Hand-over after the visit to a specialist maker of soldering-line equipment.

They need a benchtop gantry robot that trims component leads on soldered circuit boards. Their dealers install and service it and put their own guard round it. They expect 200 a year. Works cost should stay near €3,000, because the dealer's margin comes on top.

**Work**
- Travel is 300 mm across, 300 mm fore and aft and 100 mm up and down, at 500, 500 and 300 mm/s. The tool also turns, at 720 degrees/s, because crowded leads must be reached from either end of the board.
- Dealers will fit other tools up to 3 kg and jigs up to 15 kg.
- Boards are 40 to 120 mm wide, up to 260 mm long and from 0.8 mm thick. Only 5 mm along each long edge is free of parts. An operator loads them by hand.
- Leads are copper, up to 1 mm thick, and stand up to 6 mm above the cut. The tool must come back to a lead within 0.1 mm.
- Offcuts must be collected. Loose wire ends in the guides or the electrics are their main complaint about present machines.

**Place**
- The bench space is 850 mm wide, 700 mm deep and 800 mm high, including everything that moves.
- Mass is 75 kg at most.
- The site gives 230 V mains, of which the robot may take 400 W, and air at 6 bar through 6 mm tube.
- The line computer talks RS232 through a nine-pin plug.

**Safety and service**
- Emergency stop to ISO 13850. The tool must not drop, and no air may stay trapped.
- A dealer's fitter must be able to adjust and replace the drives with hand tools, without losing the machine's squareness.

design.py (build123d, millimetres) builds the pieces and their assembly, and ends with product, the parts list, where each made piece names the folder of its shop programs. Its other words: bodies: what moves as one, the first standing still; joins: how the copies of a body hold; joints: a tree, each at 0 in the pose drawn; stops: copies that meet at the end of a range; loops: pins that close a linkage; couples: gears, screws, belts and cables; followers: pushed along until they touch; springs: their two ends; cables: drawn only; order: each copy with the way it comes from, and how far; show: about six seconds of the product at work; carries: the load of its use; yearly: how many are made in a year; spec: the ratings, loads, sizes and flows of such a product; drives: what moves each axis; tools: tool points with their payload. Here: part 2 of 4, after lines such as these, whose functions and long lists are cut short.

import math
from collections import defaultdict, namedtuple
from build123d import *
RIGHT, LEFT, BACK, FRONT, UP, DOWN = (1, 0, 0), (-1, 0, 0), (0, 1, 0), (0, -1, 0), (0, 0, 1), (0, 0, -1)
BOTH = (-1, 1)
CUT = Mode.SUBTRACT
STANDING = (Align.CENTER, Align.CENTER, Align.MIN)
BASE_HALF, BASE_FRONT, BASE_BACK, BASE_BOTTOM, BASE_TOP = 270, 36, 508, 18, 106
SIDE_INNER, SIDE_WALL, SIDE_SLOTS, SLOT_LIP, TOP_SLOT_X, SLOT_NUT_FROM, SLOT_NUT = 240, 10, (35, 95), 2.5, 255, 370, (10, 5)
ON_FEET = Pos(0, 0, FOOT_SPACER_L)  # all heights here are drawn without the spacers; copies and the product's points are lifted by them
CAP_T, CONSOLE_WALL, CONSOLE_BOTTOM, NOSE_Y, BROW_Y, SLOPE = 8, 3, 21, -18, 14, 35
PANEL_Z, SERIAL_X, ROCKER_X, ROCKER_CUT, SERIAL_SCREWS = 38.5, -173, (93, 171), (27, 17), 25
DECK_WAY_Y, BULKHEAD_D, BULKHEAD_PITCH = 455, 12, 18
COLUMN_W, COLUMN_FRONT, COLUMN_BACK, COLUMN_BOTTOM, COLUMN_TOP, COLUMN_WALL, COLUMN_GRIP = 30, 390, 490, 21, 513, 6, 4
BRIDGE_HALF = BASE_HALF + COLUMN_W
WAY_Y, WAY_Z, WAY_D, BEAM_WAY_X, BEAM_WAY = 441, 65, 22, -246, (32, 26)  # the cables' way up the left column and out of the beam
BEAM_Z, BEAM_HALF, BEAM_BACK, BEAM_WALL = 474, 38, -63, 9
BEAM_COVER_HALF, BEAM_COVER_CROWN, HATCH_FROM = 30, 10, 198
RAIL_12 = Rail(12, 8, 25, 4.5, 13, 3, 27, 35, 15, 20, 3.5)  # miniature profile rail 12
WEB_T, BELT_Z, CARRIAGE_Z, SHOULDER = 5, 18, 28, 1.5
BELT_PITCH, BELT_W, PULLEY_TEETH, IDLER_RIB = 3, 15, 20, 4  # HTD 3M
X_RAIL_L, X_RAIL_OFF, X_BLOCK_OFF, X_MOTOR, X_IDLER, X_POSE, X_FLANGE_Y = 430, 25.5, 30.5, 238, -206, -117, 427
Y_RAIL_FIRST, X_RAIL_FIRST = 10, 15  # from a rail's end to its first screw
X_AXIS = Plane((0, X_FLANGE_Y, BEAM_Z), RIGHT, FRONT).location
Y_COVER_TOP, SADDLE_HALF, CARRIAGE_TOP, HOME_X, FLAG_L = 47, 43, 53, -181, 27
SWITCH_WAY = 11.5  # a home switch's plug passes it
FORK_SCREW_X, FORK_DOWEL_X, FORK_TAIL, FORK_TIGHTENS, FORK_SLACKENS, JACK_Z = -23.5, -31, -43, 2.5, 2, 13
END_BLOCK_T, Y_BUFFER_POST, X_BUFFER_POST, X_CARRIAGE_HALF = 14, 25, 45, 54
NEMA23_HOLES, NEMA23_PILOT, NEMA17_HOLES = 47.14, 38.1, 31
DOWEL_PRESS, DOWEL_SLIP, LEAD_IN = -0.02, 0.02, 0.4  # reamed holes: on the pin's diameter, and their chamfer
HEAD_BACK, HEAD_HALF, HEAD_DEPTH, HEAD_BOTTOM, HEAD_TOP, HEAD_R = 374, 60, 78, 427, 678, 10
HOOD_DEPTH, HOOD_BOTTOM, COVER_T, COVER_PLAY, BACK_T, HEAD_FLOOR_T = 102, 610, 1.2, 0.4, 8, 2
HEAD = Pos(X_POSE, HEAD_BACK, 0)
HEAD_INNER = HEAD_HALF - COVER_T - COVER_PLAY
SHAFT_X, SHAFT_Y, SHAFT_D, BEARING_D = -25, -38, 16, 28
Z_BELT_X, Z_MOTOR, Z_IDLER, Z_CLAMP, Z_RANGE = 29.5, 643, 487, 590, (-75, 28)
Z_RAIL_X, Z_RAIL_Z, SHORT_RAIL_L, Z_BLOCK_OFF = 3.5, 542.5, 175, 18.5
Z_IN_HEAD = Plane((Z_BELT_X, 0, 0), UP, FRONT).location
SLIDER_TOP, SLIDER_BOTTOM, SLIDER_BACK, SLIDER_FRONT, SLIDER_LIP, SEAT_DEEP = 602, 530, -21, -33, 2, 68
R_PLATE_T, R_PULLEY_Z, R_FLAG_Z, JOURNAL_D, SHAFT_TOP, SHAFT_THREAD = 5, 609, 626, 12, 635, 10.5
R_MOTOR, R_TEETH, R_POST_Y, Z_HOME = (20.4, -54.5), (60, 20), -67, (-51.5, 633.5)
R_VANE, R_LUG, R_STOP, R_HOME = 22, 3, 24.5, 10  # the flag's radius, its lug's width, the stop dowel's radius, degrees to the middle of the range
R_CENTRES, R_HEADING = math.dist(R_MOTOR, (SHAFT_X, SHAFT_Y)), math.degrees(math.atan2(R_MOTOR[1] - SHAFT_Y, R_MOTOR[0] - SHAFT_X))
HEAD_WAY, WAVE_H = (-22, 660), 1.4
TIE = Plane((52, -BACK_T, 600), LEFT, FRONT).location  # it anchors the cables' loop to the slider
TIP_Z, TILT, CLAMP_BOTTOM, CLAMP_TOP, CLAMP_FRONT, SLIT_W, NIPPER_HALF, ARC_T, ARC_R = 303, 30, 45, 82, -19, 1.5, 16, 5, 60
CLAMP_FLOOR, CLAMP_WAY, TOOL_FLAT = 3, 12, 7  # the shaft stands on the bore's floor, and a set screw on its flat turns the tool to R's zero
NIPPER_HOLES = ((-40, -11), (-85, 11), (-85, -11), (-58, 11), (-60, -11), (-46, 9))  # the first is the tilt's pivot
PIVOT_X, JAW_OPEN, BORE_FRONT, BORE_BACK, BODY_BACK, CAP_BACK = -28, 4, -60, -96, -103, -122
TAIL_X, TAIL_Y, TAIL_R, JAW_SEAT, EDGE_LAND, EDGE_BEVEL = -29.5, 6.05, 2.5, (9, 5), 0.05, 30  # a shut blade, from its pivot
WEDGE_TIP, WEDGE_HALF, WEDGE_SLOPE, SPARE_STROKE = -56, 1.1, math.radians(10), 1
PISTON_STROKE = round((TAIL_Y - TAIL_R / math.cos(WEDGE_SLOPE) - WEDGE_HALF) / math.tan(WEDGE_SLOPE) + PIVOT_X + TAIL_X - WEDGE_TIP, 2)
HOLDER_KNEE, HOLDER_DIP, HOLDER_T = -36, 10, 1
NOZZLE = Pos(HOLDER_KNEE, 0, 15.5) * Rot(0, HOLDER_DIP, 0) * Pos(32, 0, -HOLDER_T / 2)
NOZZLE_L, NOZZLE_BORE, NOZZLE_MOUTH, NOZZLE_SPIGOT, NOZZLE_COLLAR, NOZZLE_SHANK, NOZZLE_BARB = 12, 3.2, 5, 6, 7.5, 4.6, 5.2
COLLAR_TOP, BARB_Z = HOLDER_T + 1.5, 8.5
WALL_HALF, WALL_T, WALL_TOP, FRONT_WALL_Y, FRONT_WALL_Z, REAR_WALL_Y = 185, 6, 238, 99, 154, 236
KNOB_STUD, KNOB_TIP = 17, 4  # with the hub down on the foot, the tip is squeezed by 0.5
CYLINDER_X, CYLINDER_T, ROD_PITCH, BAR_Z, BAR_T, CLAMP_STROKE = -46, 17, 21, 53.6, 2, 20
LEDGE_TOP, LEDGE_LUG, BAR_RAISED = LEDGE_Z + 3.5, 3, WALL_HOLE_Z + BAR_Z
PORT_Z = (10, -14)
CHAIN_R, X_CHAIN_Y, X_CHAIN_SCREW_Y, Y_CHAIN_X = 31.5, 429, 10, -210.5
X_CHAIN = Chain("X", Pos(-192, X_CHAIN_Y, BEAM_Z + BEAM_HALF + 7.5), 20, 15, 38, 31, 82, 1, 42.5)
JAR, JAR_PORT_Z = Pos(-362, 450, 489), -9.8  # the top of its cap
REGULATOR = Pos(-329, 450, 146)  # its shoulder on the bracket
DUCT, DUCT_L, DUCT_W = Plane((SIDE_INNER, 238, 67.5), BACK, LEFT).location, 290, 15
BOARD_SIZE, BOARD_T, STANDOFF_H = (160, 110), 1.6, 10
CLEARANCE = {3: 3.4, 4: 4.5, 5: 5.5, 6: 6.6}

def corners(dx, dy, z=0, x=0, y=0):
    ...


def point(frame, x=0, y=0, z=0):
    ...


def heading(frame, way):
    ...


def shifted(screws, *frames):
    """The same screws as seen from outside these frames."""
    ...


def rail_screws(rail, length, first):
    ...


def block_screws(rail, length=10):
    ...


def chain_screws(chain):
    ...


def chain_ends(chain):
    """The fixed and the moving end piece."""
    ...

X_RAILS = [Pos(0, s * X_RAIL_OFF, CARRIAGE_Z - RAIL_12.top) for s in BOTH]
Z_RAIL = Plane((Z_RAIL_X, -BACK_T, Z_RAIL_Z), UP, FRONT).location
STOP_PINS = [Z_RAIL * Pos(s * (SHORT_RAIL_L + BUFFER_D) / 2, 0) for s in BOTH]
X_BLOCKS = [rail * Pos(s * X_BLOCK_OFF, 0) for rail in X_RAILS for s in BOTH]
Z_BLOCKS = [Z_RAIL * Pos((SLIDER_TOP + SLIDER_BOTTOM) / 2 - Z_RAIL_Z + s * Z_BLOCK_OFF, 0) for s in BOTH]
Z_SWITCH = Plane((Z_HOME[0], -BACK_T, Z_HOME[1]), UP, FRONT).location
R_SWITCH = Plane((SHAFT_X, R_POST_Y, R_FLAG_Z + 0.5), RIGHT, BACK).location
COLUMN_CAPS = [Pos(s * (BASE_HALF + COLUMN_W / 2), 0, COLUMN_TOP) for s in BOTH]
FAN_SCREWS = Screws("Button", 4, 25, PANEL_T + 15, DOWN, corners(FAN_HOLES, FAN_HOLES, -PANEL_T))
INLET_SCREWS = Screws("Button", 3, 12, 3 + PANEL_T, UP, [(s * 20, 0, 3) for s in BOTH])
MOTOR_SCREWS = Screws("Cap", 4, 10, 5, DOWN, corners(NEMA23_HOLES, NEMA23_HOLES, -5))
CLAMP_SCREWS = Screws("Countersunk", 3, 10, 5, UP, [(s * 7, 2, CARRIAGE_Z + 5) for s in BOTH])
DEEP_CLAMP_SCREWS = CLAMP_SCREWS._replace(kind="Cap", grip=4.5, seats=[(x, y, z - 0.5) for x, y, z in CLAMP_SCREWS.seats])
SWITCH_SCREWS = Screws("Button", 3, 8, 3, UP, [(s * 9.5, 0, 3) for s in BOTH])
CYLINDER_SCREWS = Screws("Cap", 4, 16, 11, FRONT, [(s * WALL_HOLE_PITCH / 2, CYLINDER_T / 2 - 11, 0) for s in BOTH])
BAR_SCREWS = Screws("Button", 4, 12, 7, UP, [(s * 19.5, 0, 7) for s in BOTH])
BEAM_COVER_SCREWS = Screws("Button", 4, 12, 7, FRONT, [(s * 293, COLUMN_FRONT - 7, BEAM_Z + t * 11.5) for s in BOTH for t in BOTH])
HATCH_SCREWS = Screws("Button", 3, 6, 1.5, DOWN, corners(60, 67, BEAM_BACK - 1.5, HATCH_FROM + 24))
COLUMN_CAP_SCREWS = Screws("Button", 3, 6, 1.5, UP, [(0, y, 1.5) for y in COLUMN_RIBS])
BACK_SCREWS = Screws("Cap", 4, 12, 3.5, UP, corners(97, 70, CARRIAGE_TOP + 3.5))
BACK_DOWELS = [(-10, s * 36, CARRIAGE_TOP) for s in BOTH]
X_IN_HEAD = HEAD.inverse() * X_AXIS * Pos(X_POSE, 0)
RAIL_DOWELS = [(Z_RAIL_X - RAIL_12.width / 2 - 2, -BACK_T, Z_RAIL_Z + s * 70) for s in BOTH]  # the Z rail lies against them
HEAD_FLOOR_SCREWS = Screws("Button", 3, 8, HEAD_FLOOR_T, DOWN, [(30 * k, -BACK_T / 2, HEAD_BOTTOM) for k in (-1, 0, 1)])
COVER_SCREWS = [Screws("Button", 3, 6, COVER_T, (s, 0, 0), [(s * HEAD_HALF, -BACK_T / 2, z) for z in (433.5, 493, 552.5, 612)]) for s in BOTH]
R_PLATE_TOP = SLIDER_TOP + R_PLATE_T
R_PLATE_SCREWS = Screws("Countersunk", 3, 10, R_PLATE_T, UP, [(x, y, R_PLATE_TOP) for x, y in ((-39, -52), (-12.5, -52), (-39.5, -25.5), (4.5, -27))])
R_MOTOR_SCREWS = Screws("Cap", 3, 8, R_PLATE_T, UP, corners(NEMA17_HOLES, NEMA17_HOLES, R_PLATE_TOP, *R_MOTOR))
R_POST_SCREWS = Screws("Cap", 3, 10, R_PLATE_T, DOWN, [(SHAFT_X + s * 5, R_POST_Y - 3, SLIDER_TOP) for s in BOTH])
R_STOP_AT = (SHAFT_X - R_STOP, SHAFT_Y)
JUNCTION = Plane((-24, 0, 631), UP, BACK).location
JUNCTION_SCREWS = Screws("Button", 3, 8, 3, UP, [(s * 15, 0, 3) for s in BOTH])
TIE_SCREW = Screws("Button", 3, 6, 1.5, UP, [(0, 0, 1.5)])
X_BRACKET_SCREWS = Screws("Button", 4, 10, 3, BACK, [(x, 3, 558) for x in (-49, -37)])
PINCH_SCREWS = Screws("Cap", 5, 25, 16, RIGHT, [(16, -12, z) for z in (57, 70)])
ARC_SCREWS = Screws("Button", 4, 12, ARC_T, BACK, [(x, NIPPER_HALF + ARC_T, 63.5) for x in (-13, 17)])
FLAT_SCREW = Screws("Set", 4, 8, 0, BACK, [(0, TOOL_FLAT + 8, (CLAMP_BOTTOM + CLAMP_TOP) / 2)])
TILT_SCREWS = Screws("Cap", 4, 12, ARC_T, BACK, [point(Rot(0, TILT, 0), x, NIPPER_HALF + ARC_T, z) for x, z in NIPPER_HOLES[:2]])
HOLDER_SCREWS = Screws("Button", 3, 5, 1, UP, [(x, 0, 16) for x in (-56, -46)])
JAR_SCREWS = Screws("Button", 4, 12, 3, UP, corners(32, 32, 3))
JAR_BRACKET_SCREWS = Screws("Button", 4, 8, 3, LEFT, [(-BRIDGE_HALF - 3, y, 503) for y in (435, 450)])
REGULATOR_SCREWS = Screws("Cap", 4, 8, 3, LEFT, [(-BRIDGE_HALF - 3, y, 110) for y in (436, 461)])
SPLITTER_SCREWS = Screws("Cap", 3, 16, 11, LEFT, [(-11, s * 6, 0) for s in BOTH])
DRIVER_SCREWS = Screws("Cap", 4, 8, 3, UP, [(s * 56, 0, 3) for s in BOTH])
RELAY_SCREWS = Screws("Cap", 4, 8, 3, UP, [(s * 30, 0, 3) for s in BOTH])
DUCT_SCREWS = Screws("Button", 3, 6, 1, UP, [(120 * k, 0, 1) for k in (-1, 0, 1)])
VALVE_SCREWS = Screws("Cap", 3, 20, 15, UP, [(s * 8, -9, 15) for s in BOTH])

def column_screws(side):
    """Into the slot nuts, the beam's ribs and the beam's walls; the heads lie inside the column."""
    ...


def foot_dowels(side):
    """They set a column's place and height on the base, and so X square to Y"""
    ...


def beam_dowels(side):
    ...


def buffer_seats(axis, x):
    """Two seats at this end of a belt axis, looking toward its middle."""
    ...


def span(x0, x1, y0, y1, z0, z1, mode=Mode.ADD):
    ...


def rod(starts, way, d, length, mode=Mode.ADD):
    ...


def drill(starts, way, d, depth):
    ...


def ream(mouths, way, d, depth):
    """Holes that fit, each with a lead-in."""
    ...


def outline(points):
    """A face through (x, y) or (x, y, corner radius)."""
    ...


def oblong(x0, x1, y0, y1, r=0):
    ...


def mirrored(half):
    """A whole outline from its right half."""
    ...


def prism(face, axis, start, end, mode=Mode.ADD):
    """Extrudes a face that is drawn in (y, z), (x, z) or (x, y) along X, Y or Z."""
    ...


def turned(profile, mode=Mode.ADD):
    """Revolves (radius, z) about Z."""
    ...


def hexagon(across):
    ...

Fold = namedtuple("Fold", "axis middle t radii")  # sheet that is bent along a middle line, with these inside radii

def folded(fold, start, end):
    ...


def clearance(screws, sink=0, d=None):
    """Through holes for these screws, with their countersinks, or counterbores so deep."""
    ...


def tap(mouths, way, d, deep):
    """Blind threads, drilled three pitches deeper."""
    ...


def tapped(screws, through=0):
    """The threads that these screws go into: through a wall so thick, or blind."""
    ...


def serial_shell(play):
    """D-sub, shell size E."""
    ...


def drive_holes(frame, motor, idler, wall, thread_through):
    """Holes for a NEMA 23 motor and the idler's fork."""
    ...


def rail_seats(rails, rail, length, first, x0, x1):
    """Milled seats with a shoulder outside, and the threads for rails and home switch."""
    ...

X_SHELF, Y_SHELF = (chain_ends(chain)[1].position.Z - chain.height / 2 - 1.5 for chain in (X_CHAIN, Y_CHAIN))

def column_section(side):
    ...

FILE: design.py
def make_column(side):
    with BuildPart() as column:
        prism(column_section(side), "Z", COLUMN_BOTTOM, COLUMN_TOP)
        for screws in column_screws(side):
            clearance(screws, sink=COLUMN_W)
        ream(foot_dowels(side), (side, 0, 0), 6 + DOWEL_SLIP, SIDE_WALL)
        ream(beam_dowels(side), (side, 0, 0), 4.1, SIDE_WALL)  # with play for the beam's holes, which are drilled in a jig
        tapped(BEAM_COVER_SCREWS)
        tap([point(seat) for seat in buffer_seats(X_AXIS, side * BASE_HALF)], (side, 0, 0), 4, 9.5)
        tapped(shifted(COLUMN_CAP_SCREWS, *COLUMN_CAPS))
        if side < 0:
            drill([(-BASE_HALF, WAY_Y, z) for z in (WAY_Z, BEAM_Z)], LEFT, WAY_D, COLUMN_WALL + 1)
            tapped(JAR_BRACKET_SCREWS, through=COLUMN_WALL)
            tapped(REGULATOR_SCREWS)
            drill([point(X_AXIS, -BASE_HALF, 0, JACK_Z)], LEFT, 5.5, COLUMN_W)  # a key reaches the X belt's jack screw here
    return column.part


def make_left_column():
    return make_column(-1)


def make_right_column():
    return make_column(1)


def make_column_cap():
    with BuildPart() as cap:
        prism(oblong(-COLUMN_W / 2, COLUMN_W / 2, COLUMN_FRONT, COLUMN_BACK, 1.5), "Z", 0, COLUMN_CAP_SCREWS.grip)
        clearance(COLUMN_CAP_SCREWS)
    return cap.part


def beam_section():
    """Rails and belt lie in the open front, the motor and the cables in the closed chamber behind."""
    seat, inner, wall = CARRIAGE_Z - RAIL_12.top + SHOULDER, X_RAIL_OFF - RAIL_12.width / 2, BEAM_HALF - BEAM_WALL
    with BuildSketch() as section:
        add(outline(mirrored([(BEAM_HALF, BEAM_BACK, 1), (BEAM_HALF, seat, 1), (inner, seat), (inner, WEB_T)])))
        add(oblong(-wall, wall, BEAM_BACK + BEAM_WALL, 0, 0.6), mode=CUT)
    return section.sketch


def hatch_opening():  # the motor's way in
    return oblong(HATCH_FROM, BASE_HALF + 10, -29, 29, 6)


def beam_way(grown=0.0):
    """The slot through which the cables leave for the chain."""
    x, y = (size / 2 + grown for size in BEAM_WAY)
    return oblong(-x, x, -y, y, 6 + grown)


BEAM_EXIT = Pos(BEAM_WAY_X, WAY_Y, BEAM_Z + BEAM_HALF)


def make_beam():
    with BuildPart() as beam:
        prism(beam_section(), "X", -BASE_HALF, BASE_HALF)
        rail_seats(X_RAILS, RAIL_12, X_RAIL_L, X_RAIL_FIRST, -BASE_HALF, BASE_HALF)
        drive_holes(Pos(), X_MOTOR, X_IDLER, CARRIAGE_Z, 0)
        prism(hatch_opening(), "Z", BEAM_BACK, BEAM_BACK + BEAM_WALL + 1, CUT)
        tapped(HATCH_SCREWS)
        for side in BOTH:
            for screws in column_screws(side)[1:]:
                tapped(shifted(screws, X_AXIS.inverse()))
            ream([point(X_AXIS.inverse(), *p) for p in beam_dowels(side)], (-side, 0, 0), 4 + DOWEL_PRESS, 8)
        extrude(X_AXIS.inverse() * BEAM_EXIT * beam_way(), amount=BEAM_WALL, dir=FRONT, mode=CUT)
        tapped(shifted(chain_screws(X_CHAIN), X_AXIS.inverse() * chain_ends(X_CHAIN)[0] * Pos(0, X_CHAIN_SCREW_Y)))
    return beam.part


def beam_cover_section():
    """Crowned, with a fine groove near each edge."""
    front = COLUMN_FRONT - BEAM_COVER_CROWN
    half = [(COLUMN_FRONT, BEAM_COVER_HALF), (front + 4, BEAM_COVER_HALF, 1), (front + 1.6, 24), (front + 2.2, 23.6), (front + 2, 22.6), (front + 1.3, 22.6), (front, 16, 30)]
    return outline([(p[0], BEAM_Z + s * p[1], *p[2:]) for s in (1, -1) for p in half[::s]])


def make_beam_cover():
    with BuildPart() as cover:
        prism(beam_cover_section(), "X", -BRIDGE_HALF, BRIDGE_HALF)
        clearance(BEAM_COVER_SCREWS, sink=4)
    return cover.part


def make_motor_hatch():
    with BuildPart() as hatch:
        prism(oblong(HATCH_FROM - 12, BASE_HALF - 0.5, -BEAM_HALF, BEAM_HALF, 2), "Z", BEAM_BACK - HATCH_SCREWS.grip, BEAM_BACK)
        clearance(HATCH_SCREWS)
        with BuildSketch(Plane.XY.offset(BEAM_BACK)), Locations((X_MOTOR, 0)), GridLocations(8, 1, 6, 1):
            SlotOverall(44, 4, rotation=90)
        extrude(amount=-HATCH_SCREWS.grip, mode=CUT)
    return hatch.part


JAR_REACH, REGULATOR_REACH = -BRIDGE_HALF - JAR.position.X - 1.5, -BRIDGE_HALF - REGULATOR.position.X - 1.5
JAR_FOLD = Fold("Y", [(JAR_REACH, 22), (JAR_REACH, 1.5), (-64.5, 1.5), (-64.5, -23)], 3, (3, 6))
REGULATOR_FOLD = Fold("Y", [(-18, -1.5), (REGULATOR_REACH, -1.5), (REGULATOR_REACH, -43)], 3, (3,))


def make_jar_bracket():
    with BuildPart() as bracket:
        folded(JAR_FOLD, -30, 30)
        clearance(JAR_SCREWS)
        clearance(shifted(JAR_BRACKET_SCREWS, JAR.inverse()))
    return bracket.part


def make_regulator_bracket():
    with BuildPart() as bracket:
        folded(REGULATOR_FOLD, -20, 18)
        drill([(0, 0, 0)], DOWN, 26.5, REGULATOR_FOLD.t)
        clearance(shifted(REGULATOR_SCREWS, REGULATOR.inverse()))
    return bracket.part


# ================================================================ head
def make_x_carriage():
    """Its six posts reach over and under the beam's cover."""
    with BuildPart() as carriage:
        span(-X_CARRIAGE_HALF, X_CARRIAGE_HALF, -41, 41, CARRIAGE_Z, CARRIAGE_Z + 8)
        for s in BOTH:
            for x0, x1 in ((-X_CARRIAGE_HALF, -43), (-18, 18), (43, X_CARRIAGE_HALF)):
                span(x0, x1, s * (BEAM_COVER_HALF + 1), s * 41, CARRIAGE_Z, CARRIAGE_TOP)
        prism(oblong(-66, -30, -11, 11, 5.5), "Z", CARRIAGE_Z, CARRIAGE_TOP, CUT)  # room for the idler's fork
        clearance(shifted(block_screws(RAIL_12, 8), *X_BLOCKS), sink=4)
        clearance(DEEP_CLAMP_SCREWS, sink=4)
        tapped(BACK_SCREWS)
        ream(BACK_DOWELS, DOWN, 4 + DOWEL_PRESS, 8)
    return carriage.part


def make_back_plate():
    with BuildPart() as plate:
        span(-HEAD_INNER, HEAD_INNER, -BACK_T, 0, HEAD_BOTTOM + HEAD_FLOOR_T, HEAD_TOP - 3)
        prism(oblong(Z_BELT_X - 10.2, Z_BELT_X + 10.2, HEAD_BOTTOM + 12, Z_IDLER + 12, 3.2), "Y", -BACK_T, -WEB_T, CUT)  # guides the fork
        drive_holes(Z_IN_HEAD, Z_MOTOR, Z_IDLER, BACK_T, BACK_T)
        tapped(shifted(rail_screws(RAIL_12, SHORT_RAIL_L, 5), Z_RAIL), through=BACK_T)
        drill([point(pin) for pin in STOP_PINS], BACK, 4, BACK_T)
        tapped(shifted(SWITCH_SCREWS, Z_SWITCH), through=BACK_T)
        drill([point(Z_SWITCH, 0, -3)], BACK, SWITCH_WAY, BACK_T)
        ream(RAIL_DOWELS, BACK, 4 + DOWEL_PRESS, BACK_T)
        tapped(shifted(JUNCTION_SCREWS, JUNCTION), through=BACK_T)
        tapped(X_BRACKET_SCREWS, through=BACK_T)
        tapped(shifted(TIE_SCREW, TIE), through=BACK_T)
        clearance(shifted(BACK_SCREWS, X_IN_HEAD), sink=5)
        drill([point(X_IN_HEAD, *p) for p in BACK_DOWELS], FRONT, 4 + DOWEL_SLIP, BACK_T)
        tapped(HEAD_FLOOR_SCREWS)
        drill([(HEAD_WAY[0], 0, HEAD_WAY[1])], FRONT, 14, BACK_T)
        for screws in COVER_SCREWS:
            tapped(screws)
    return plate.part


def make_head_floor():
    with BuildPart() as floor:
        inset = COVER_T + COVER_PLAY
        prism(outline(mirrored([(HEAD_INNER, inset - HEAD_DEPTH, HEAD_R - inset), (HEAD_INNER, 0)])), "Z", HEAD_BOTTOM, HEAD_BOTTOM + HEAD_FLOOR_T)
        drill([(SHAFT_X, SHAFT_Y, HEAD_BOTTOM)], UP, SHAFT_D + 2, HEAD_FLOOR_T)  # the rail alone guides the shaft; a felt ring closes the gap
        drill([(Z_BELT_X, -JACK_Z, HEAD_BOTTOM)], UP, 5.5, HEAD_FLOOR_T)  # a key reaches the jack screw here
        clearance(HEAD_FLOOR_SCREWS)
    return floor.part


def make_slider():
    """Plate for the two blocks, housing for the shaft's bearings and arm to the belt, in one piece."""
    with BuildPart() as slider:
        left, right = Z_RAIL_X - RAIL_12.block_w / 2, Z_RAIL_X + 14.1
        prism(outline([(-43, SLIDER_TOP), (-43, SLIDER_BOTTOM), (right, SLIDER_BOTTOM), (right, Z_CLAMP - 12, 5.5),
                       (38, Z_CLAMP - 12), (38, SLIDER_TOP)]), "Y", SLIDER_FRONT, SLIDER_BACK)
        span(right, 38, -CARRIAGE_Z, SLIDER_BACK, SLIDER_BOTTOM, SLIDER_TOP, CUT)  # the belt runs behind the arm
        span(-43, -1.2, -56, SLIDER_FRONT, SLIDER_BOTTOM, SLIDER_TOP)
        span(left - 4, left, SLIDER_BACK, SLIDER_BACK + SLIDER_LIP, SLIDER_BOTTOM, SLIDER_TOP)  # against the blocks' sides, it sets the shaft parallel to the rail
        ream([(SHAFT_X, SHAFT_Y, SLIDER_TOP)], DOWN, BEARING_D, SEAT_DEEP)  # H7 for two 6001 bearings
        drill([(SHAFT_X, SHAFT_Y, SLIDER_TOP)], DOWN, 23, SLIDER_TOP - SLIDER_BOTTOM)
        clearance(shifted(block_screws(RAIL_12), *Z_BLOCKS), sink=30)
        clearance(shifted(CLAMP_SCREWS, Z_IN_HEAD * Pos(Z_CLAMP, 0) * Rot(0, 0, 180)))
        tapped(R_PLATE_SCREWS)
    return slider.part


def make_r_motor_plate():
    """It carries the R motor and holds the bearings' wave washer down; its tongue is the flag of the Z home switch."""
    with BuildPart() as plate:
        x = Z_HOME[0]
        prism(outline([(-45, -76, 2), (42, -76, 2), (42, -30, 2), (12, -30, 3), (12, SLIDER_BACK, 2), (x + 1.5, SLIDER_BACK), (x + 1.5, -13.5),
                       (x - 1.5, -13.5), (x - 1.5, -28), (-56, -32), (-56, -44), (-45, -55)]), "Z", SLIDER_TOP, R_PLATE_TOP)
        ream([(*R_STOP_AT, R_PLATE_TOP)], DOWN, 4 + DOWEL_PRESS, R_PLATE_T)
        drill([(SHAFT_X, SHAFT_Y, SLIDER_TOP), (*R_MOTOR, SLIDER_TOP)], UP, 23.5, R_PLATE_T)
        with BuildSketch(Plane.XY.offset(SLIDER_TOP)), Locations(*[seat[:2] for seat in R_MOTOR_SCREWS.seats]):
            SlotOverall(5, 3.6, rotation=R_HEADING)  # the motor slides to tighten the belt
        extrude(amount=R_PLATE_T, mode=CUT)
        clearance(R_PLATE_SCREWS)
        clearance(R_POST_SCREWS)
    return plate.part


def make_r_switch_post():
    with BuildPart() as post:
        span(SHAFT_X - 14, SHAFT_X + 14, R_POST_Y - 6, R_POST_Y, R_PLATE_TOP, R_FLAG_Z + 7)
        tapped(shifted(SWITCH_SCREWS, R_SWITCH), through=6)
        tapped(R_POST_SCREWS)
    return post.part


SHAFT_BOTTOM, SHAFT_SHOULDER, FLAT_FROM, FLAT_AT = TIP_Z + CLAMP_BOTTOM + CLAMP_FLOOR, SLIDER_TOP - SEAT_DEEP, R_PULLEY_Z + 8.5, 5
TOOL_FLAT_ENDS = [TIP_Z + FLAT_SCREW.seats[0][2] + s * 6 for s in BOTH]


def make_tool_shaft():
    with BuildPart() as shaft:
        r, j = SHAFT_D / 2 - 0.01, JOURNAL_D / 2
        turned([(0, SHAFT_BOTTOM), (r - 1, SHAFT_BOTTOM), (r, SHAFT_BOTTOM + 1), (r, SHAFT_SHOULDER), (j, SHAFT_SHOULDER),
                (j, SHAFT_TOP - 1), (j - 1, SHAFT_TOP), (0, SHAFT_TOP)])  # its top is threaded M12 x 1
        span(FLAT_AT, j, -j, j, FLAT_FROM, SHAFT_TOP, CUT)  # for the pulley's set screw and the flag
        span(-r, r, TOOL_FLAT, r, *TOOL_FLAT_ENDS, CUT)  # for the tool clamp's set screw
    return shaft.part


def make_ring(bore, outside, length):
    with BuildPart() as ring:
        turned([(bore / 2, 0), (outside / 2, 0), (outside / 2, length), (bore / 2, length)])
    return ring.part


def make_inner_spacer():
    return make_ring(JOURNAL_D + 0.2, 15.5, SEAT_DEEP - 16 - WAVE_H)


def make_pulley_spacer():
    return make_ring(JOURNAL_D + 0.2, 15.5, R_PULLEY_Z - SLIDER_TOP + WAVE_H)


def make_r_flag():
    """Its half disc darkens the switch over one half of the range, so homing knows its way. Its lug meets the stop dowel before the hoses wind up."""
    with BuildPart() as flag:
        with BuildSketch():
            Circle(R_VANE)
            Rectangle(3 * R_VANE, 2 * R_VANE, rotation=-R_HOME, align=(Align.CENTER, Align.MIN), mode=CUT)
            Rectangle(R_LUG, R_STOP + 0.8, rotation=-R_HOME, align=(Align.CENTER, Align.MAX))
            Circle(11)
            Circle(JOURNAL_D / 2 + 0.1, mode=CUT)
            add(oblong(-4, 4, -8, -FLAT_AT - 0.1))
        extrude(amount=1)
    return flag.part


COVER_X, COVER_FRONT, HOOD_BACK = HEAD_HALF - COVER_T / 2, COVER_T / 2 - HEAD_DEPTH, HOOD_DEPTH - COVER_T / 2
COVER_FOLD = Fold("Z", mirrored([(COVER_X, 0), (COVER_X, COVER_FRONT)]), COVER_T, [HEAD_R - COVER_T] * 2)
HOOD_FOLD = Fold("Z", mirrored([(COVER_X, 0), (COVER_X, HOOD_BACK)]), COVER_T, [COVER_T] * 2)
X_BRACKET_FOLD = Fold("X", [(1.5, X_SHELF - 23), (1.5, X_SHELF), (75, X_SHELF)], 3, (3,))


def make_head_cover():
    with BuildPart() as cover:
        folded(COVER_FOLD, HEAD_BOTTOM, HEAD_TOP - COVER_T)
        for screws in COVER_SCREWS:
            clearance(screws)
    return cover.part


def make_head_hood():
    """It covers the Z motor. Hood, lid and cover are welded into one and dressed."""
    with BuildPart() as hood:
        folded(HOOD_FOLD, HOOD_BOTTOM, HEAD_TOP - COVER_T)
    return hood.part


def make_head_lid():
    with BuildPart() as lid:
        prism(outline(mirrored([(HEAD_HALF, -HEAD_DEPTH, HEAD_R), (HEAD_HALF, HOOD_DEPTH, 2 * COVER_T)])), "Z", HEAD_TOP - COVER_T, HEAD_TOP)
    return lid.part


def make_x_chain_bracket():
    with BuildPart() as bracket:
        folded(X_BRACKET_FOLD, -55, 9)
        clearance(X_BRACKET_SCREWS)
        tapped(shifted(chain_screws(X_CHAIN), HEAD.inverse() * chain_ends(X_CHAIN)[1] * Pos(0, X_CHAIN_SCREW_Y)), through=3)
    return bracket.part


# ================================================================ tool
def make_tool_clamp():
    with BuildPart() as clamp:
        span(-20, 24, CLAMP_FRONT, NIPPER_HALF, CLAMP_BOTTOM, CLAMP_TOP)
        prism(oblong(-16, 14, CLAMP_BOTTOM + 4, CLAMP_TOP + 6, 3.2), "Y", CLAMP_FRONT, CLAMP_FRONT + 1, CUT)
        ream([(0, 0, CLAMP_TOP)], DOWN, SHAFT_D, CLAMP_TOP - CLAMP_BOTTOM - CLAMP_FLOOR)
        drill([(0, 0, CLAMP_BOTTOM)], UP, CLAMP_WAY, CLAMP_FLOOR)
        drill([(0, 0, FLAT_SCREW.seats[0][2])], BACK, FLAT_SCREW.d, NIPPER_HALF)
        span(-SLIT_W / 2, SLIT_W / 2, CLAMP_FRONT, 0, CLAMP_BOTTOM, CLAMP_TOP, CUT)
        clearance(PINCH_SCREWS, sink=8)
        tapped(PINCH_SCREWS)
        tapped(ARC_SCREWS)
    return clamp.part


def make_arc_bracket():
    """The nipper swings about the lower screw; the upper one runs in the slot."""
    (px, _, pz), (sx, _, sz) = TILT_SCREWS.seats
    with BuildPart() as bracket:
        with BuildSketch(Plane.XZ.offset(-NIPPER_HALF)):
            with BuildLine():
                rim = CenterArc((px, pz), ARC_R, 90, 88)
                Polyline(rim @ 1, (px - 10, (rim @ 1).Y), (px - 5, pz - 6.5), (px + 5, pz - 6.5), (-20, 24), (-20, CLAMP_BOTTOM), (26, CLAMP_BOTTOM),
                         (26, CLAMP_TOP), (-20, CLAMP_TOP), (-20, pz + ARC_R), rim @ 0)
            make_face()
            with BuildLine(mode=Mode.PRIVATE):
                slot = CenterArc((px, pz), math.hypot(sx - px, sz - pz), 88, 78)
            SlotArc(slot, CLEARANCE[4], mode=CUT)
        extrude(amount=-ARC_T)
        clearance(ARC_SCREWS)
        drill(FLAT_SCREW.seats, BACK, CLEARANCE[5], 2 * ARC_T)  # the way to the clamp's set screw
        clearance(TILT_SCREWS._replace(seats=TILT_SCREWS.seats[:1]))
    return bracket.part


HOLDER_FOLD = Fold("Y", [(-64, 15.5), (HOLDER_KNEE, 15.5), tuple(point(NOZZLE, 5, 0, HOLDER_T / 2)[::2])], HOLDER_T, (4,))


def make_nozzle_holder():
    """It also keeps offcuts from flying. Its lip is raised so that a lead in the jaws may stand 12 above the cut, and those ahead of it 7"""
    with BuildPart() as holder:
        folded(HOLDER_FOLD, -10, 10)
        fillet(holder.edges().filter_by(lambda e: abs(e.length - 1) < 0.01).sort_by(Axis.X)[-2:], 8)
        clearance(HOLDER_SCREWS)
        drill([point(NOZZLE, 0, 0, -1)], heading(NOZZLE, UP), NOZZLE_SPIGOT + 0.1, 3)
    return holder.part


def make_nozzle():
    """A nipple with a flared mouth. The soft 6 x 4 hose is pushed over its barb, down to the collar."""
    bore, mouth, spigot, collar, shank, barb = (d / 2 for d in (NOZZLE_BORE, NOZZLE_MOUTH, NOZZLE_SPIGOT, NOZZLE_COLLAR, NOZZLE_SHANK, NOZZLE_BARB))
    with BuildPart() as nozzle:
        turned([(mouth, 0), (spigot, 0), (spigot, HOLDER_T), (collar, HOLDER_T), (collar, COLLAR_TOP), (shank, COLLAR_TOP), (shank, BARB_Z),
                (barb, BARB_Z), (bore + 0.4, NOZZLE_L), (bore, NOZZLE_L), (bore, mouth - bore)])
    return nozzle.part


# ================================================================ bought parts, to their catalogue sizes
def make_screw(kind, d, length):
    r, lead = d / 2, 0.12 * d
    shank = [(0, -length), (r - lead, -length), (r, lead - length)]
    wide = {3: 2.75, 4: 3.5, 5: 4.25, 6: 5}[d]
    head = {"Cap": [(r, 0), (wide, 0), (wide, 0.9 * d), (wide - 0.1 * d, d), (0, d)],
            "Button": [(r, 0), (0.95 * d, 0), (0.95 * d, 0.08 * d), (0.8 * d, 0.3 * d), (0.42 * d, 0.55 * d), (0, 0.55 * d)],
            "Countersunk": [(r, -0.62 * d), (1.12 * d, 0), (0, 0)], "Set": [(r, 0), (0, 0)]}[kind]
    key = {"Cap": {3: 2.5, 4: 3, 5: 4, 6: 5}, "Set": {3: 1.5, 4: 2}}.get(kind, {3: 2, 4: 2.5, 5: 3})[d]
    with BuildPart() as screw:
        turned(shank + head)
        prism(hexagon(key), "Z", head[-1][1] - 0.4 * d, head[-1][1], CUT)
    return screw.part


def make_nut(d, across, height, collar=0.0):
    with BuildPart() as nut:
        prism(hexagon(across), "Z", 0, height)
        if collar:
            rod([(0, 0, height)], UP, 0.9 * across, collar)
        drill([(0, 0, 0)], UP, d, height + collar)
    return nut.part


def make_round(profile):
    with BuildPart() as part:
        turned(profile)
    return part.part


def make_dowel(d, length):
    return make_round([(0, 0), (d / 2 - 0.3, 0), (d / 2, 0.6), (d / 2, length - 0.6), (d / 2 - 0.3, length), (0, length)])


def make_rail(rail, length, first):
    with BuildPart() as bar:
        prism(rail_section(rail, 0), "X", -length / 2, length / 2)
        clearance(rail_screws(rail, length, first), sink=rail.sink)
    return bar.part


def rail_section(rail, play):
    w, h = rail.width / 2 + play, rail.height
    return outline(mirrored([(w, 0), (w, 0.5 * h), (w - 1.1, 0.62 * h), (w - 1.1, 0.7 * h), (w, 0.82 * h), (w, h + play)]))


def make_block(rail):
    with BuildPart() as block:
        span(7 - rail.block_l / 2, rail.block_l / 2 - 7, -rail.block_w / 2, rail.block_w / 2, rail.gap, rail.top)
        span(-rail.block_l / 2, rail.block_l / 2, 0.4 - rail.block_w / 2, rail.block_w / 2 - 0.4, rail.gap, rail.top - 0.5)  # end caps and wipers
        prism(rail_section(rail, 0.05), "X", -rail.block_l, rail.block_l, CUT)
        drill(corners(rail.holes_x, rail.holes_y, rail.top), DOWN, 3, rail.deep)
    return block.part


MOTOR_PLUG, BRAKE_PLUG, R_PLUG = (-34, 0, -47), (-34, 0, -78), (27, 0, -34)  # the R motor's lead leaves its plug downward


def make_stepper(brake=False):  # NEMA 23
    with BuildPart() as motor:
        prism(oblong(-28.2, 28.2, -28.2, 28.2, 4), "Z", -56, 0)
        for x, y, _ in MOTOR_SCREWS.seats:
            prism(oblong(0.8 * x, 1.6 * x, 0.8 * y, 1.6 * y, 4.5), "Z", -56, -MOTOR_SCREWS.grip, CUT)
        clearance(MOTOR_SCREWS, d=5.1)
        rod([(0, 0, 0)], UP, NEMA23_PILOT, 1.6)
        drill([(0, 0, 1.6)], DOWN, 8.1, 50)
        drill([(0, 0, -10)], DOWN, 31, 32)
        if brake:
            rod([(0, 0, -56)], DOWN, 56, 38)
        for x, _, z in (MOTOR_PLUG, BRAKE_PLUG)[:1 + brake]:
            span(x, -25, -7, 7, z - 4, z + 4)
    return motor.part

def make_rotor(d, length, core, top, bottom):
    with BuildPart() as rotor:
        turned([(0, bottom - 4), (d / 2, bottom - 4), (d / 2, bottom), (core / 2, bottom), (core / 2, top), (d / 2, top),
                (d / 2, length - 0.4), (d / 2 - 0.4, length), (0, length)])
        span(d / 2 - 0.5, d, -d, d, 3.5, length, CUT)
    return rotor.part


def make_small_stepper():  # NEMA 17
    with BuildPart() as motor:
        span(-21, 21, -21, 21, -40, 0)
        chamfer(motor.edges().filter_by(Axis.Z), 3)
        rod([(0, 0, 0)], UP, 22, 2)
        drill([(0, 0, 2)], DOWN, 5.1, 39)
        drill([(0, 0, -8)], DOWN, 22, 24)
        drill(corners(NEMA17_HOLES, NEMA17_HOLES), DOWN, 3, 4.5)
        span(21, R_PLUG[0], -8, 8, R_PLUG[2] - 4, R_PLUG[2] + 4)
    return motor.part


def toothed_rim(teeth, pitch, face):
    """Flanged, with the middle of its teeth at z = 0."""
    r = teeth * pitch / math.tau
    with BuildSketch() as rim:
        Circle(r - 0.127 * pitch)
        with PolarLocations(r - 0.2 * pitch, teeth):
            Circle(0.35 * pitch, mode=CUT)
    prism(rim.sketch, "Z", -face / 2, face / 2)
    rod([(0, 0, face / 2), (0, 0, -face / 2 - 1)], UP, round(2 * r + 3), 1)


def make_idler_wheel():
    with BuildPart() as wheel:
        toothed_rim(PULLEY_TEETH, BELT_PITCH, BELT_W + 1)
        drill([(0, 0, -IDLER_RIB)], UP, 9.5, 2 * IDLER_RIB)
        for s in BOTH:  # seats for two 685 bearings
            drill([(0, 0, s * IDLER_RIB)], (0, 0, s), 10.99, 5)
    return wheel.part


def make_pulley(teeth, pitch, face, bore, hub, hub_from, hub_to):
    """Its set screw lies along x."""
    with BuildPart() as pulley:
        toothed_rim(teeth, pitch, face)
        rod([(0, 0, hub_from)], UP, hub, hub_to - hub_from)
        drill([(0, 0, -20)], UP, bore, 40)
        drill([(0, 0, hub_from + 3)], RIGHT, 3, hub)
    return pulley.part


def make_belt(pitch, width, teeth_1, teeth_2, centres, phase):
    """Round a pulley at the origin and one at x = centres; the first tooth stands at phase along the upper run."""
    r1, r2 = (n * pitch / math.tau for n in (teeth_1, teeth_2))
    lean = math.asin((r1 - r2) / centres)
    run, wrap_1, wrap_2 = centres * math.cos(lean), r1 * (math.pi + 2 * lean), r2 * (math.pi - 2 * lean)
    length = 2 * run + wrap_1 + wrap_2

    def on_loop(s, h):
        s %= length
        if s < run:
            return (r1 + h) * math.sin(lean) + s * math.cos(lean), (r1 + h) * math.cos(lean) - s * math.sin(lean)
        if s < run + wrap_2:
            a = math.pi / 2 - lean - (s - run) / r2
            return centres + (r2 + h) * math.cos(a), (r2 + h) * math.sin(a)
        if s < 2 * run + wrap_2:
            s = 2 * run + wrap_2 - s
            return (r1 + h) * math.sin(lean) + s * math.cos(lean), s * math.sin(lean) - (r1 + h) * math.cos(lean)
        a = lean - math.pi / 2 - (s - 2 * run - wrap_2) / r1
        return (r1 + h) * math.cos(a), (r1 + h) * math.sin(a)

    count = round(length / pitch)
    tooth = ((-0.33, -0.127), (-0.16, -0.5), (0.16, -0.5), (0.33, -0.127))
    back = [on_loop(s, 0.26 * pitch) for s in (0, run, run + wrap_2 / 2, run + wrap_2, 2 * run + wrap_2, length - wrap_1 / 2)]
    inside = Wire.make_polygon([on_loop(phase + k * length / count + u * pitch, h * pitch) for k in range(count) for u, h in tooth])
    with BuildPart() as belt:
        with BuildLine() as rim:
            Line(*back[:2])
            ThreePointArc(*back[1:4])
            Line(*back[3:5])
            ThreePointArc(*back[4:], back[0])
        extrude(Face(rim.wire(), [inside]).moved(Pos(0, 0, -width / 2)), amount=width, dir=UP, clean=False)
    return belt.part


def make_home_switch():
    with BuildPart() as switch:
        span(-13, 13, -6.5, 6.5, 0, 3)
        for s in BOTH:
            span(-3.2, 3.2, s * 2.5, s * 6.5, 3, 11)
        clearance(SWITCH_SCREWS, d=3.2)
    return switch.part


def make_chain_link(chain, end=False):
    """Outer cheeks round the pin at the origin, inner cheeks with their pins one pitch on. An end piece has a floor to screw down."""
    p, r, w = chain.pitch, chain.height / 2, chain.width / 2
    with BuildPart() as link:
        for own, other, y in ((0, p, w - 1.5), (p, 0, w - 3.2)):
            with BuildSketch(mode=Mode.PRIVATE) as cheek:
                add(oblong(own, other + math.copysign(0.47 * r, own - other), -r, r))
                with Locations((own, 0)):
                    Circle(r - 0.05)
                with Locations((other, 0)):
                    Circle(r + 0.3, mode=CUT)
            for s in BOTH:
                prism(cheek.sketch, "Y", s * y, s * (y + 1.5))
        for s in BOTH:
            span(r + 0.5, p - r - 0.5, s * (w - 3.2), s * w, -r, r)
            rod([(p, s * (w - 2), 0)], (0, s, 0), 0.55 * r, 1.9)
        drill([(0, -w, 0)], BACK, 0.55 * r + 0.5, 2 * w)
        if end:
            span(0.14 * p, 0.86 * p, 3.4 - w, w - 3.4, -r, 1.5 - r)
            span(0.4 * p, 0.6 * p, 2 - w, w - 2, -r, 1.5 - r)
            clearance(shifted(chain_screws(chain), Pos(0, X_CHAIN_SCREW_Y * (chain is X_CHAIN))))
        else:
            for s in BOTH:
                span(0.18 * p, 0.82 * p, 3.4 - w, w - 3.4, s * (r - 1.3), s * r)
                span(0.4 * p, 0.6 * p, 2 - w, w - 2, s * (r - 1.3), s * r)
    return link.part


def make_wave_washer():
    def rim(r):
        wave = (WAVE_H - 0.3) / 2
        return Edge.make_spline([(r * math.cos(a), r * math.sin(a), wave + wave * math.cos(3 * a)) for a in (k * math.tau / 36 for k in range(36))], periodic=True)

    with BuildPart() as washer:
        extrude(Face.make_surface_from_curves(rim(11.5), rim(13.8)), amount=0.3, dir=UP)
    return washer.part


def make_bearing_ring(outer):
    skin, race, play = (BEARING_D / 2, 8.6, 0.02) if outer else (JOURNAL_D / 2, 8.55, 0)
    return make_round([(skin, 0), (race, 0), (race, 3 - play), (race + 1, 3 - play), (race + 1, 5 + play), (race, 5 + play), (race, 8), (skin, 8)])


def make_tie_mount():
    with BuildPart() as mount:
        span(-5, 5, -4, 4, 0, 5.8)
        span(-3.8, 3.8, -4, 4, TIE_SCREW.grip, 5.8, CUT)
        span(-5, 5, -1.4, 1.4, 3.3, 4.5, CUT)
        clearance(TIE_SCREW)
    return mount.part


def make_cable_tie():
    with BuildPart() as tie:
        prism(oblong(-6, 6, 3.5, 10.7, 1.2), "Y", -1.25, 1.25)
        prism(oblong(-5, 5, 4.5, 9.7), "Y", -1.25, 1.25, CUT)
    return tie.part


def make_standoff(d, across, length, deep):
    with BuildPart() as standoff:
        prism(hexagon(across), "Z", 0, length)
        rod([(0, 0, 0)], DOWN, d, 2 * d)
        drill([(0, 0, length)], DOWN, d, deep)
    return standoff.part


def make_grommet(wall):
    r = WAY_D / 2
    return make_round([(r - 1.2, 1.5), (r + 2, 1.5, 1), (r + 2, 0), (r, 0), (r, -wall), (r + 1.5, -wall), (r + 1.5, -wall - 1.2), (r - 1.2, -wall - 1.2)])


def make_beam_grommet():
    with BuildPart() as grommet:
        prism(beam_way(), "Z", -BEAM_WALL, 0)
        for z in (0, -BEAM_WALL - 1):
            prism(beam_way(0.8), "Z", z, z + 1)
        prism(beam_way(-1), "Z", -BEAM_WALL - 1, 1, CUT)
    return grommet.part


def make_star_knob():
    """Its hub seats on the foot and takes the hand's torque. The soft tip then presses with about 45 N, so two put 1.1 N m on a block that bears 14."""
    with BuildPart() as knob:
        turned([(0, -KNOB_STUD), (2, -KNOB_STUD), (2.5, 0.5 - KNOB_STUD), (2.5, 0), (6, 0), (6, 1.5), (14.5, 4), (14.5, 8), (6, 10.5), (0, 10.5)])
        drill([p.position for p in PolarLocations(17.5, 7)], UP, 11, 11)
    return knob.part


def make_cylinder_body():
    with BuildPart() as body:
        span(-27, 27, -CYLINDER_T / 2, CYLINDER_T / 2, -29, 27)
        chamfer(body.edges().filter_by(Axis.Z), 0.6)
        drill([(s * ROD_PITCH / 2, 0, 27) for s in BOTH], DOWN, 8.1, 10)
        drill([(s * ROD_PITCH / 2, 0, 17) for s in BOTH], DOWN, 12, CLAMP_STROKE + 10)
        for turn in (Rot(0, 0, 0), Rot(0, 0, 180)):
            clearance(shifted(CYLINDER_SCREWS, turn), sink=7)
            with Locations(turn):
                span(-4, 4, -CYLINDER_T / 2, 1.5 - CYLINDER_T / 2, -29, 27, CUT)  # groove for reed switches
        for s in BOTH:
            span(26, 27, s * 3, s * 5, -29, 27, CUT)
        drill([(0, -CYLINDER_T / 2, z) for z in (-14.5, 16.5)], BACK, 3.4, CYLINDER_T)
        drill([(-27, 0, z) for z in PORT_Z], RIGHT, 5, 5)
    return body.part


def make_cylinder_rods():
    with BuildPart() as rods:
        rod([(s * ROD_PITCH / 2, 0, 7) for s in BOTH], UP, 11.9, 10)
        rod([(s * ROD_PITCH / 2, 0, 7) for s in BOTH], UP, 8, BAR_Z - 9)
    return rods.part


def make_cylinder_plate():
    with BuildPart() as plate:
        prism(oblong(-24.5, 24.5, -7.5, 7.5, 2), "Z", BAR_Z - 6, BAR_Z)
        drill([(s * ROD_PITCH / 2, 0, BAR_Z - 6) for s in BOTH], UP, 8, 4)
        tapped(shifted(BAR_SCREWS, Pos(0, 0, BAR_Z)), through=6)
    return plate.part


def make_fitting(thread, tube, elbow=False, needle=False):
    """Push-in, on z = 0; an elbow's tube leaves along x."""
    with BuildPart() as fitting:
        rod([(0, 0, 0)], DOWN, thread, 4)
        prism(hexagon(thread + 3), "Z", 0, 3)
        rod([(0, 0, 3)], UP, tube + 4.5, 10)
        if elbow:
            rod([(0, 0, 8)], RIGHT, tube + 3.8, 16)
            drill([(16, 0, 8)], LEFT, tube, 16)
        else:
            drill([(0, 0, 13)], DOWN, tube, 9)
        drill([(0, 0, -4)], UP, tube / 2 + 0.5, 12.5)
        if needle:
            rod([(0, 0, 13)], UP, 3, 6)
            rod([(0, 0, 19)], UP, 5, 8)
    return fitting.part


def make_bulkhead_elbow():
    with BuildPart() as elbow:
        add(make_fitting(BULKHEAD_D - 1, 4, elbow=True))
        rod([(0, 0, 0)], DOWN, BULKHEAD_D, 14)
        drill([(0, 0, -14)], UP, 4, 14)
    return elbow.part


def make_splitter():
    with BuildPart() as block:
        prism(oblong(-11, 0, -12, 12, 2), "Z", -9, 9)
        clearance(SPLITTER_SCREWS)
        drill([(-6, -12, s * 5) for s in BOTH], BACK, 4, 24)
        drill([(-11, 0, s * 5) for s in BOTH], RIGHT, 3.9, 5)
    return block.part


LEAD_X, LEAD_Y, LEAD_H = [-159 + 17 * k for k in range(14)], [122.5 + 16 * k for k in range(7)], 2


def make_workpiece():
    """A soldered board, leads up."""
    with BuildPart() as board:
        z = LEDGE_TOP
        span(LEDGE_LUG - WALL_HALF, 75, FRONT_WALL_Y + WALL_T + 0.1, REAR_WALL_Y - 0.1, z, z + BOARD_T)
        with Locations(*[(x, y, z + BOARD_T) for x in LEAD_X for y in LEAD_Y]):
            Box(1, 1, LEAD_H, align=STANDING)
        rod([(x, y + 8, z) for x in LEAD_X[::2] for y in LEAD_Y[:-1:2]], DOWN, 10, 12)
    return board.part


# ---------------------------------------------------------------- the nipper; x toward its tip
def make_nipper_body():
    with BuildPart() as body:
        prism(outline([(BODY_BACK, 15), (HOLDER_KNEE - 1, 15), (-22, 7), (-19, 3.5), (-19, -6.5), (-31, -10), (-35, -15), (BODY_BACK, -15)]), "Y", -NIPPER_HALF, NIPPER_HALF)
        for s in BOTH:
            prism(outline([(-33, s * NIPPER_HALF), (-18, s * 8), (-18, s * NIPPER_HALF)]), "Z", -15, 15, CUT)
        span(-54, 0, -NIPPER_HALF, NIPPER_HALF, -3.5, 3.5, CUT)
        span(BORE_FRONT - 1.5, 0, -10.5, 10.5, -3.5, 3.5, CUT)
        drill([(BODY_BACK, 0, 0)], RIGHT, 20, BORE_FRONT - BODY_BACK)
        drill([(BODY_BACK, 0, 0)], RIGHT, 24, BORE_BACK - BODY_BACK)
        drill([(PIVOT_X, 0, -15)], UP, 5, 30)
        for s in BOTH:
            drill([(PIVOT_X, 0, s * 7.5)], (0, 0, s), 10, 8)
            drill([(x, s * NIPPER_HALF, z) for x, z in NIPPER_HOLES[:2]], (0, -s, 0), 4, 6.5)
            drill([(x, s * NIPPER_HALF, z) for x, z in NIPPER_HOLES[2:]], (0, -s, 0), 3, 6)
        tapped(HOLDER_SCREWS, through=5)
    return body.part


def make_nipper_cap():
    with BuildPart() as cap:
        rod([(BODY_BACK, 0, 0)], LEFT, 29, BODY_BACK - CAP_BACK)
        chamfer(cap.edges().sort_by(Axis.X)[0], 1)
        rod([(BODY_BACK, 0, 0)], RIGHT, 24, BORE_BACK - BODY_BACK)
        drill([(CAP_BACK, 0, 0)], RIGHT, 5, 5)
        drill([(CAP_BACK, 0, 0)], RIGHT, 3, 30)
        for s in BOTH:  # for a pin spanner
            drill([(BODY_BACK - 7, s * 12, 0)], (0, s, 0), 6, 3)
    return cap.part


def make_nipper_piston():
    with BuildPart() as piston:
        rod([(BORE_BACK, 0, 0), (BORE_BACK + 5.3, 0, 0)], RIGHT, 19.9, 2.7)
        rod([(BORE_BACK, 0, 0)], RIGHT, 16.6, 8)
        root = BORE_FRONT - PISTON_STROKE - SPARE_STROKE
        wide = WEDGE_HALF + (WEDGE_TIP - root) * math.tan(WEDGE_SLOPE)
        rod([(BORE_BACK, 0, 0)], RIGHT, 13, root - BORE_BACK)
        prism(outline([(root, -wide), (WEDGE_TIP, -WEDGE_HALF), (WEDGE_TIP, WEDGE_HALF), (root, wide)]), "Z", -3, 3)
    return piston.part


def make_nipper_blade():
    """About its pivot, shut; half of its hub is cut away for the other blade."""
    with BuildPart() as blade:
        prism(outline([(-PIVOT_X, 0), (-PIVOT_X, 1.2), (16, 6), (6, 8), (TAIL_X, TAIL_Y + TAIL_R), (TAIL_X, TAIL_Y - TAIL_R), (-6, TAIL_Y - TAIL_R), (0, 0)]), "Z", -3.45, 3.45)
        rod([(TAIL_X, TAIL_Y, -3.45)], UP, 2 * TAIL_R, 6.9)
        drill([(0, 0, 0.02)], DOWN, 13, 4)
        rod([(0, 0, 0.02)], UP, 12.4, 3.43)
        drill([(0, 0, 4)], DOWN, 5.05, 8)
        heel = EDGE_LAND / 2 + 6 * math.tan(math.radians(EDGE_BEVEL))
        for s in BOTH:  # the jaw tapers, and is bevelled to its edge
            prism(outline([(10, s * 3.45), (28.1, s * 0.5), (28.1, s * 4), (10, s * 4)]), "Y", -1, 9, CUT)
            prism(outline([(-1, s * EDGE_LAND / 2), (0, s * EDGE_LAND / 2), (6, s * heel), (-1, s * heel)]), "X", 12, 29, CUT)
        drill([(JAW_SEAT[0], 0, 0)], BACK, 3.8, JAW_SEAT[1])  # the spring sits ahead of the pivot, so it opens the jaws and keeps the tails on the wedge
    return blade.part


# ---------------------------------------------------------------- jar and air parts
def make_jar_cap():
    with BuildPart() as cap:
        turned([(0, 0), (29, 0, 5), (40, -19), (54, -21, 4), (54, -47, 2), (48, -47), (48, -28), (34, -24), (25, -11), (0, -11)])
        for s in BOTH:
            rod([(0, s * 44, JAR_PORT_Z)], (0, -s, 0), 18, 20)
        rod([(0, 0, -10)], DOWN, 24, 20)
        rod([(0, 0, JAR_PORT_Z)], BACK, 14, 30)
        for s in BOTH:  # G1/4 ports
            drill([(0, s * 44, JAR_PORT_Z)], (0, -s, 0), 13.16, 8)
        drill([(0, -44, JAR_PORT_Z)], BACK, 6, 24)
        drill([(0, 44, JAR_PORT_Z)], FRONT, 6, 44)
        drill([(0, 0, -30)], UP, 14, 21)
        tapped(JAR_SCREWS, through=10)
        with Locations((0, 0, -35)), PolarLocations(54.4, 24):
            Box(2, 2, 18, mode=CUT)
    return cap.part


def make_jar_bowl():
    with BuildPart() as bowl:
        turned([(0, -136), (43, -136, 8), (44, -56), (52, -55), (52, -50), (48, -50), (48, -29.6), (41, -29.6), (39.5, -132, 6), (0, -132)])
        with Locations((0, 0, -93)), PolarLocations(43.5, 12):
            Box(6, 3, 76)
    return bowl.part


def make_jar_filter():
    with BuildPart() as sieve:
        turned([(0, -110), (12, -110), (12, -30), (7.02, -30), (7.02, -20), (5.5, -20), (5.5, -32), (10, -32), (10, -108), (0, -108)])
        with Locations((0, 0, -70)), PolarLocations(11, 10):  # windows behind the mesh
            Box(4, 3.5, 64, mode=CUT)
    return sieve.part


def make_regulator():
    with BuildPart() as body:
        prism(oblong(-16, 18, -17, 17, 6), "Z", 0, 21)
        turned([(0, -9), (13, -9), (13, 0), (10, 0), (10, 27, 2), (0, 27)])
        for at, way in (((-16, 0, 14), RIGHT), ((0, -17, 12), BACK), ((0, 17, 12), FRONT)):  # G1/8 ports
            drill([at], way, 9.73, 8)
            drill([at], way, 5, 18)
    return body.part


def make_regulator_knob():
    with BuildPart() as knob:
        turned([(0, -30), (12.5, -30, 2), (12.5, -9), (0, -9)])
        drill([p.position + (0, 0, -30) for p in PolarLocations(13.2, 12)], UP, 3, 17)
    return knob.part


def make_valve(length, coil=True, ports=(-12, 12)):
    """Lying on its side, with push-in ports; the coil and its plug toward +x."""
    with BuildPart() as valve:
        span(-length / 2, length / 2, -13.5, 13.5, 0, 18)
        if coil:
            span(length / 2, length / 2 + 38, -11, 15, 1, 21)
        rod([(x, 13.5, 9) for x in ports], BACK, 10, 7)
        rod([(-length / 2, 0, 9)], LEFT, 11, 9)
        clearance(VALVE_SCREWS, sink=4)
    return valve.part


def make_ejector():
    with BuildPart() as ejector:
        add(make_valve(56, coil=False))
        rod([(28, 0, 9)], RIGHT, 16, 22)  # silencer
    return ejector.part


# ---------------------------------------------------------------- electrics
def make_supply(length, width, screws):
    """Enclosed; its screw terminals lie in an open step at +x."""
    with BuildPart() as supply:
        span(-length / 2, length / 2, -width / 2, width / 2, 0, 30)
        span(length / 2 - 15, length / 2, 2 - width / 2, width / 2, 8, 30, CUT)
        span(length / 2 - 14, length / 2 - 1, -32, 32, 8, 20)
        with Locations((-8, 0, 30)), GridLocations(8, width / 2.6, int(length / 13), 2):
            Box(3, width / 3.4, 2, mode=CUT)
        tapped(screws, through=5)
    return supply.part


def make_driver():
    """Its plug-in terminals stand along the front: signals left, supply and motor right."""
    with BuildPart() as driver:
        span(-59, 59, -37.75, 37.75, 0, 3)
        span(-49, 49, -22, 37.75, 3, 34)
        for x0, x1 in ((-44, -18), (4, 44)):
            span(x0, x1, -33, -22, 3, 20)
        with Locations((0, 10, 34)), GridLocations(8, 1, 11, 1):
            Box(4, 44, 10, mode=CUT)
        clearance(DRIVER_SCREWS)
    return driver.part


def make_relay():
    """On its socket: the 24 V terminals at -x, those for the mains at +x."""
    with BuildPart() as relay:
        span(-36, 36, -11.25, 11.25, 0, 28)
        span(-20, 20, -6.5, 6.5, 28, 56)
        clearance(RELAY_SCREWS, sink=25)
    return relay.part


def make_mains_duct():
    with BuildPart() as duct:
        span(-DUCT_L / 2, DUCT_L / 2, -DUCT_W / 2, DUCT_W / 2, 0, DUCT_W)
        span(-DUCT_L / 2, DUCT_L / 2, 1 - DUCT_W / 2, DUCT_W / 2 - 1, 1, DUCT_W - 1, CUT)
        clearance(DUCT_SCREWS, sink=DUCT_W)
    return duct.part


def make_head_junction():
    """The head's cable, the brake and the Z and R home switches plug into it."""
    with BuildPart() as junction:
        span(-19, 19, -8, 8, 0, 3)
        span(-11, 11, -8, 8, 3, 14)
        clearance(JUNCTION_SCREWS)
    return junction.part


def make_ring_terminal():
    with BuildPart() as terminal:
        rod([(0, 0, 0)], UP, 8, 0.8)
        span(0, 7, -2, 2, 0, 0.8)
        span(7, 15, -2, 2, 0, 4)
        drill([(0, 0, 0)], UP, 4.3, 1)
    return terminal.part


def make_fan():
    with BuildPart() as fan:
        prism(oblong(-30, 30, -30, 30, 4), "Z", 0, 15)
        drill([(0, 0, 0)], UP, 57, 15)
        rod([(0, 0, 1)], UP, 28, 14)
        span(-29, 29, -1.5, 1.5, 13, 15)
        for k in range(7):
            with Locations(Rot(0, 0, k * 360 / 7) * Pos(20, 0, 7) * Rot(35, 0, 0)):
                Box(14.5, 13, 0.8)
        clearance(FAN_SCREWS)
    return fan.part


def make_inlet():
    with BuildPart() as inlet:
        prism(outline(mirrored([(15.5, -18, 2), (28, 0, 5), (15.5, 18, 2)])), "Z", 0, 3)
        prism(oblong(-13.5, 13.5, -15.7, 15.7, 2), "Z", -40, 0)
        prism(outline(mirrored([(12, -3), (12, 8), (7, 13)])), "Z", -13, 3, CUT)
        for x, y in ((-7, 3), (0, 7), (7, 3)):
            span(x - 1, x + 1, y - 2, y + 2, -13, 0)
        span(-11, 11, -14, -6, 2.4, 3, CUT)  # the fuse's drawer
        clearance(INLET_SCREWS)
    return inlet.part


def make_rocker_housing():
    with BuildPart() as housing:
        w, h = ROCKER_CUT[0] / 2 - 0.1, ROCKER_CUT[1] / 2 - 0.1
        prism(oblong(-15, 15, -10, 10, 0.8), "Z", 0, 2)
        prism(oblong(-w, w, -h, h, 1.6), "Z", -17, 0)
        span(-10, 10, -7, 7, -4, 2, CUT)
        drill([(0, -h, -2)], BACK, 2.1, 2 * h)
        for s in BOTH:
            prism(outline([(s * w, -CONSOLE_WALL), (s * (w + 0.6), -CONSOLE_WALL), (s * w, -9)]), "Y", -4, 4)  # barbs on sprung arms
            span(s * (w - 2), s * (w - 1), -h, h, -13, 0, CUT)
        with Locations((0, 0, -21)), GridLocations(10, 10, 2, 2):
            Box(0.8, 4.8, 8)
    return housing.part


def make_rocker():
    with BuildPart() as rocker:
        prism(outline([(-9.8, -4), (9.8, -4), (9.8, 5.5), (0, 3.2, 20), (-9.8, 2.6)]), "Y", -6.8, 6.8)
        rod([(0, -7.6, -2)], BACK, 2, 15.2)
    return rocker.part


def make_serial_socket():
    with BuildPart() as socket:
        prism(oblong(-15.4, 15.4, -6.2, 6.2, 1), "Z", -CONSOLE_WALL - 3, -CONSOLE_WALL)
        prism(serial_shell(0), "Z", -12, 3)
        prism(serial_shell(-0.8), "Z", -2, 3, CUT)
        drill([(s * SERIAL_SCREWS / 2, 0, -CONSOLE_WALL) for s in BOTH], DOWN, 3, 3)
    return socket.part


def make_serial_insert():
    with BuildPart() as insert:
        prism(serial_shell(-0.8), "Z", -2, 3.2)
        drill([(2.77 * (k - (n - 1) / 2), y, 3.2) for n, y in ((5, 1.42), (4, -1.42)) for k in range(n)], DOWN, 1.1, 4)
    return insert.part


def make_jack_post():
    with BuildPart() as post:
        prism(hexagon(4.8), "Z", 0, 4.5)
        rod([(0, 0, 0)], DOWN, 3, 6.5)
        drill([(0, 0, 4.5)], DOWN, 2.6, 3.5)
    return post.part


# ================================================================ places of all copies, in the order of assembly
PLACES, BODIES, STEPS, JOINS, SCREW_SIZES = defaultdict(list), defaultdict(list), [[]], [], {}
HERE = Pos()


def copy(body, piece, at):
    PLACES[piece].append(ON_FEET * at)
    name = f"{piece}-{len(PLACES[piece])}"
    BODIES[body].append(name)
    return name


def put(body, way, travel, pieces, *places):
    """Fits a piece, or the parts of one unit, at each place. A part given as (piece, body) moves with another body."""
    names = []
    for at in places or (HERE,):
        unit = [copy(p[1], p[0], at * p[2] if len(p) > 2 else at) if isinstance(p, tuple) else copy(body, p, at) for p in ([pieces] if isinstance(pieces, str) else pieces)]
        STEPS[-1].append({"put": unit, "from": list(way), "travel": travel})
        names += unit
    return names


def lay(body, piece, at, how):
    STEPS[-1].append({"put": [name := copy(body, piece, at)], "in_place": how})
    return name
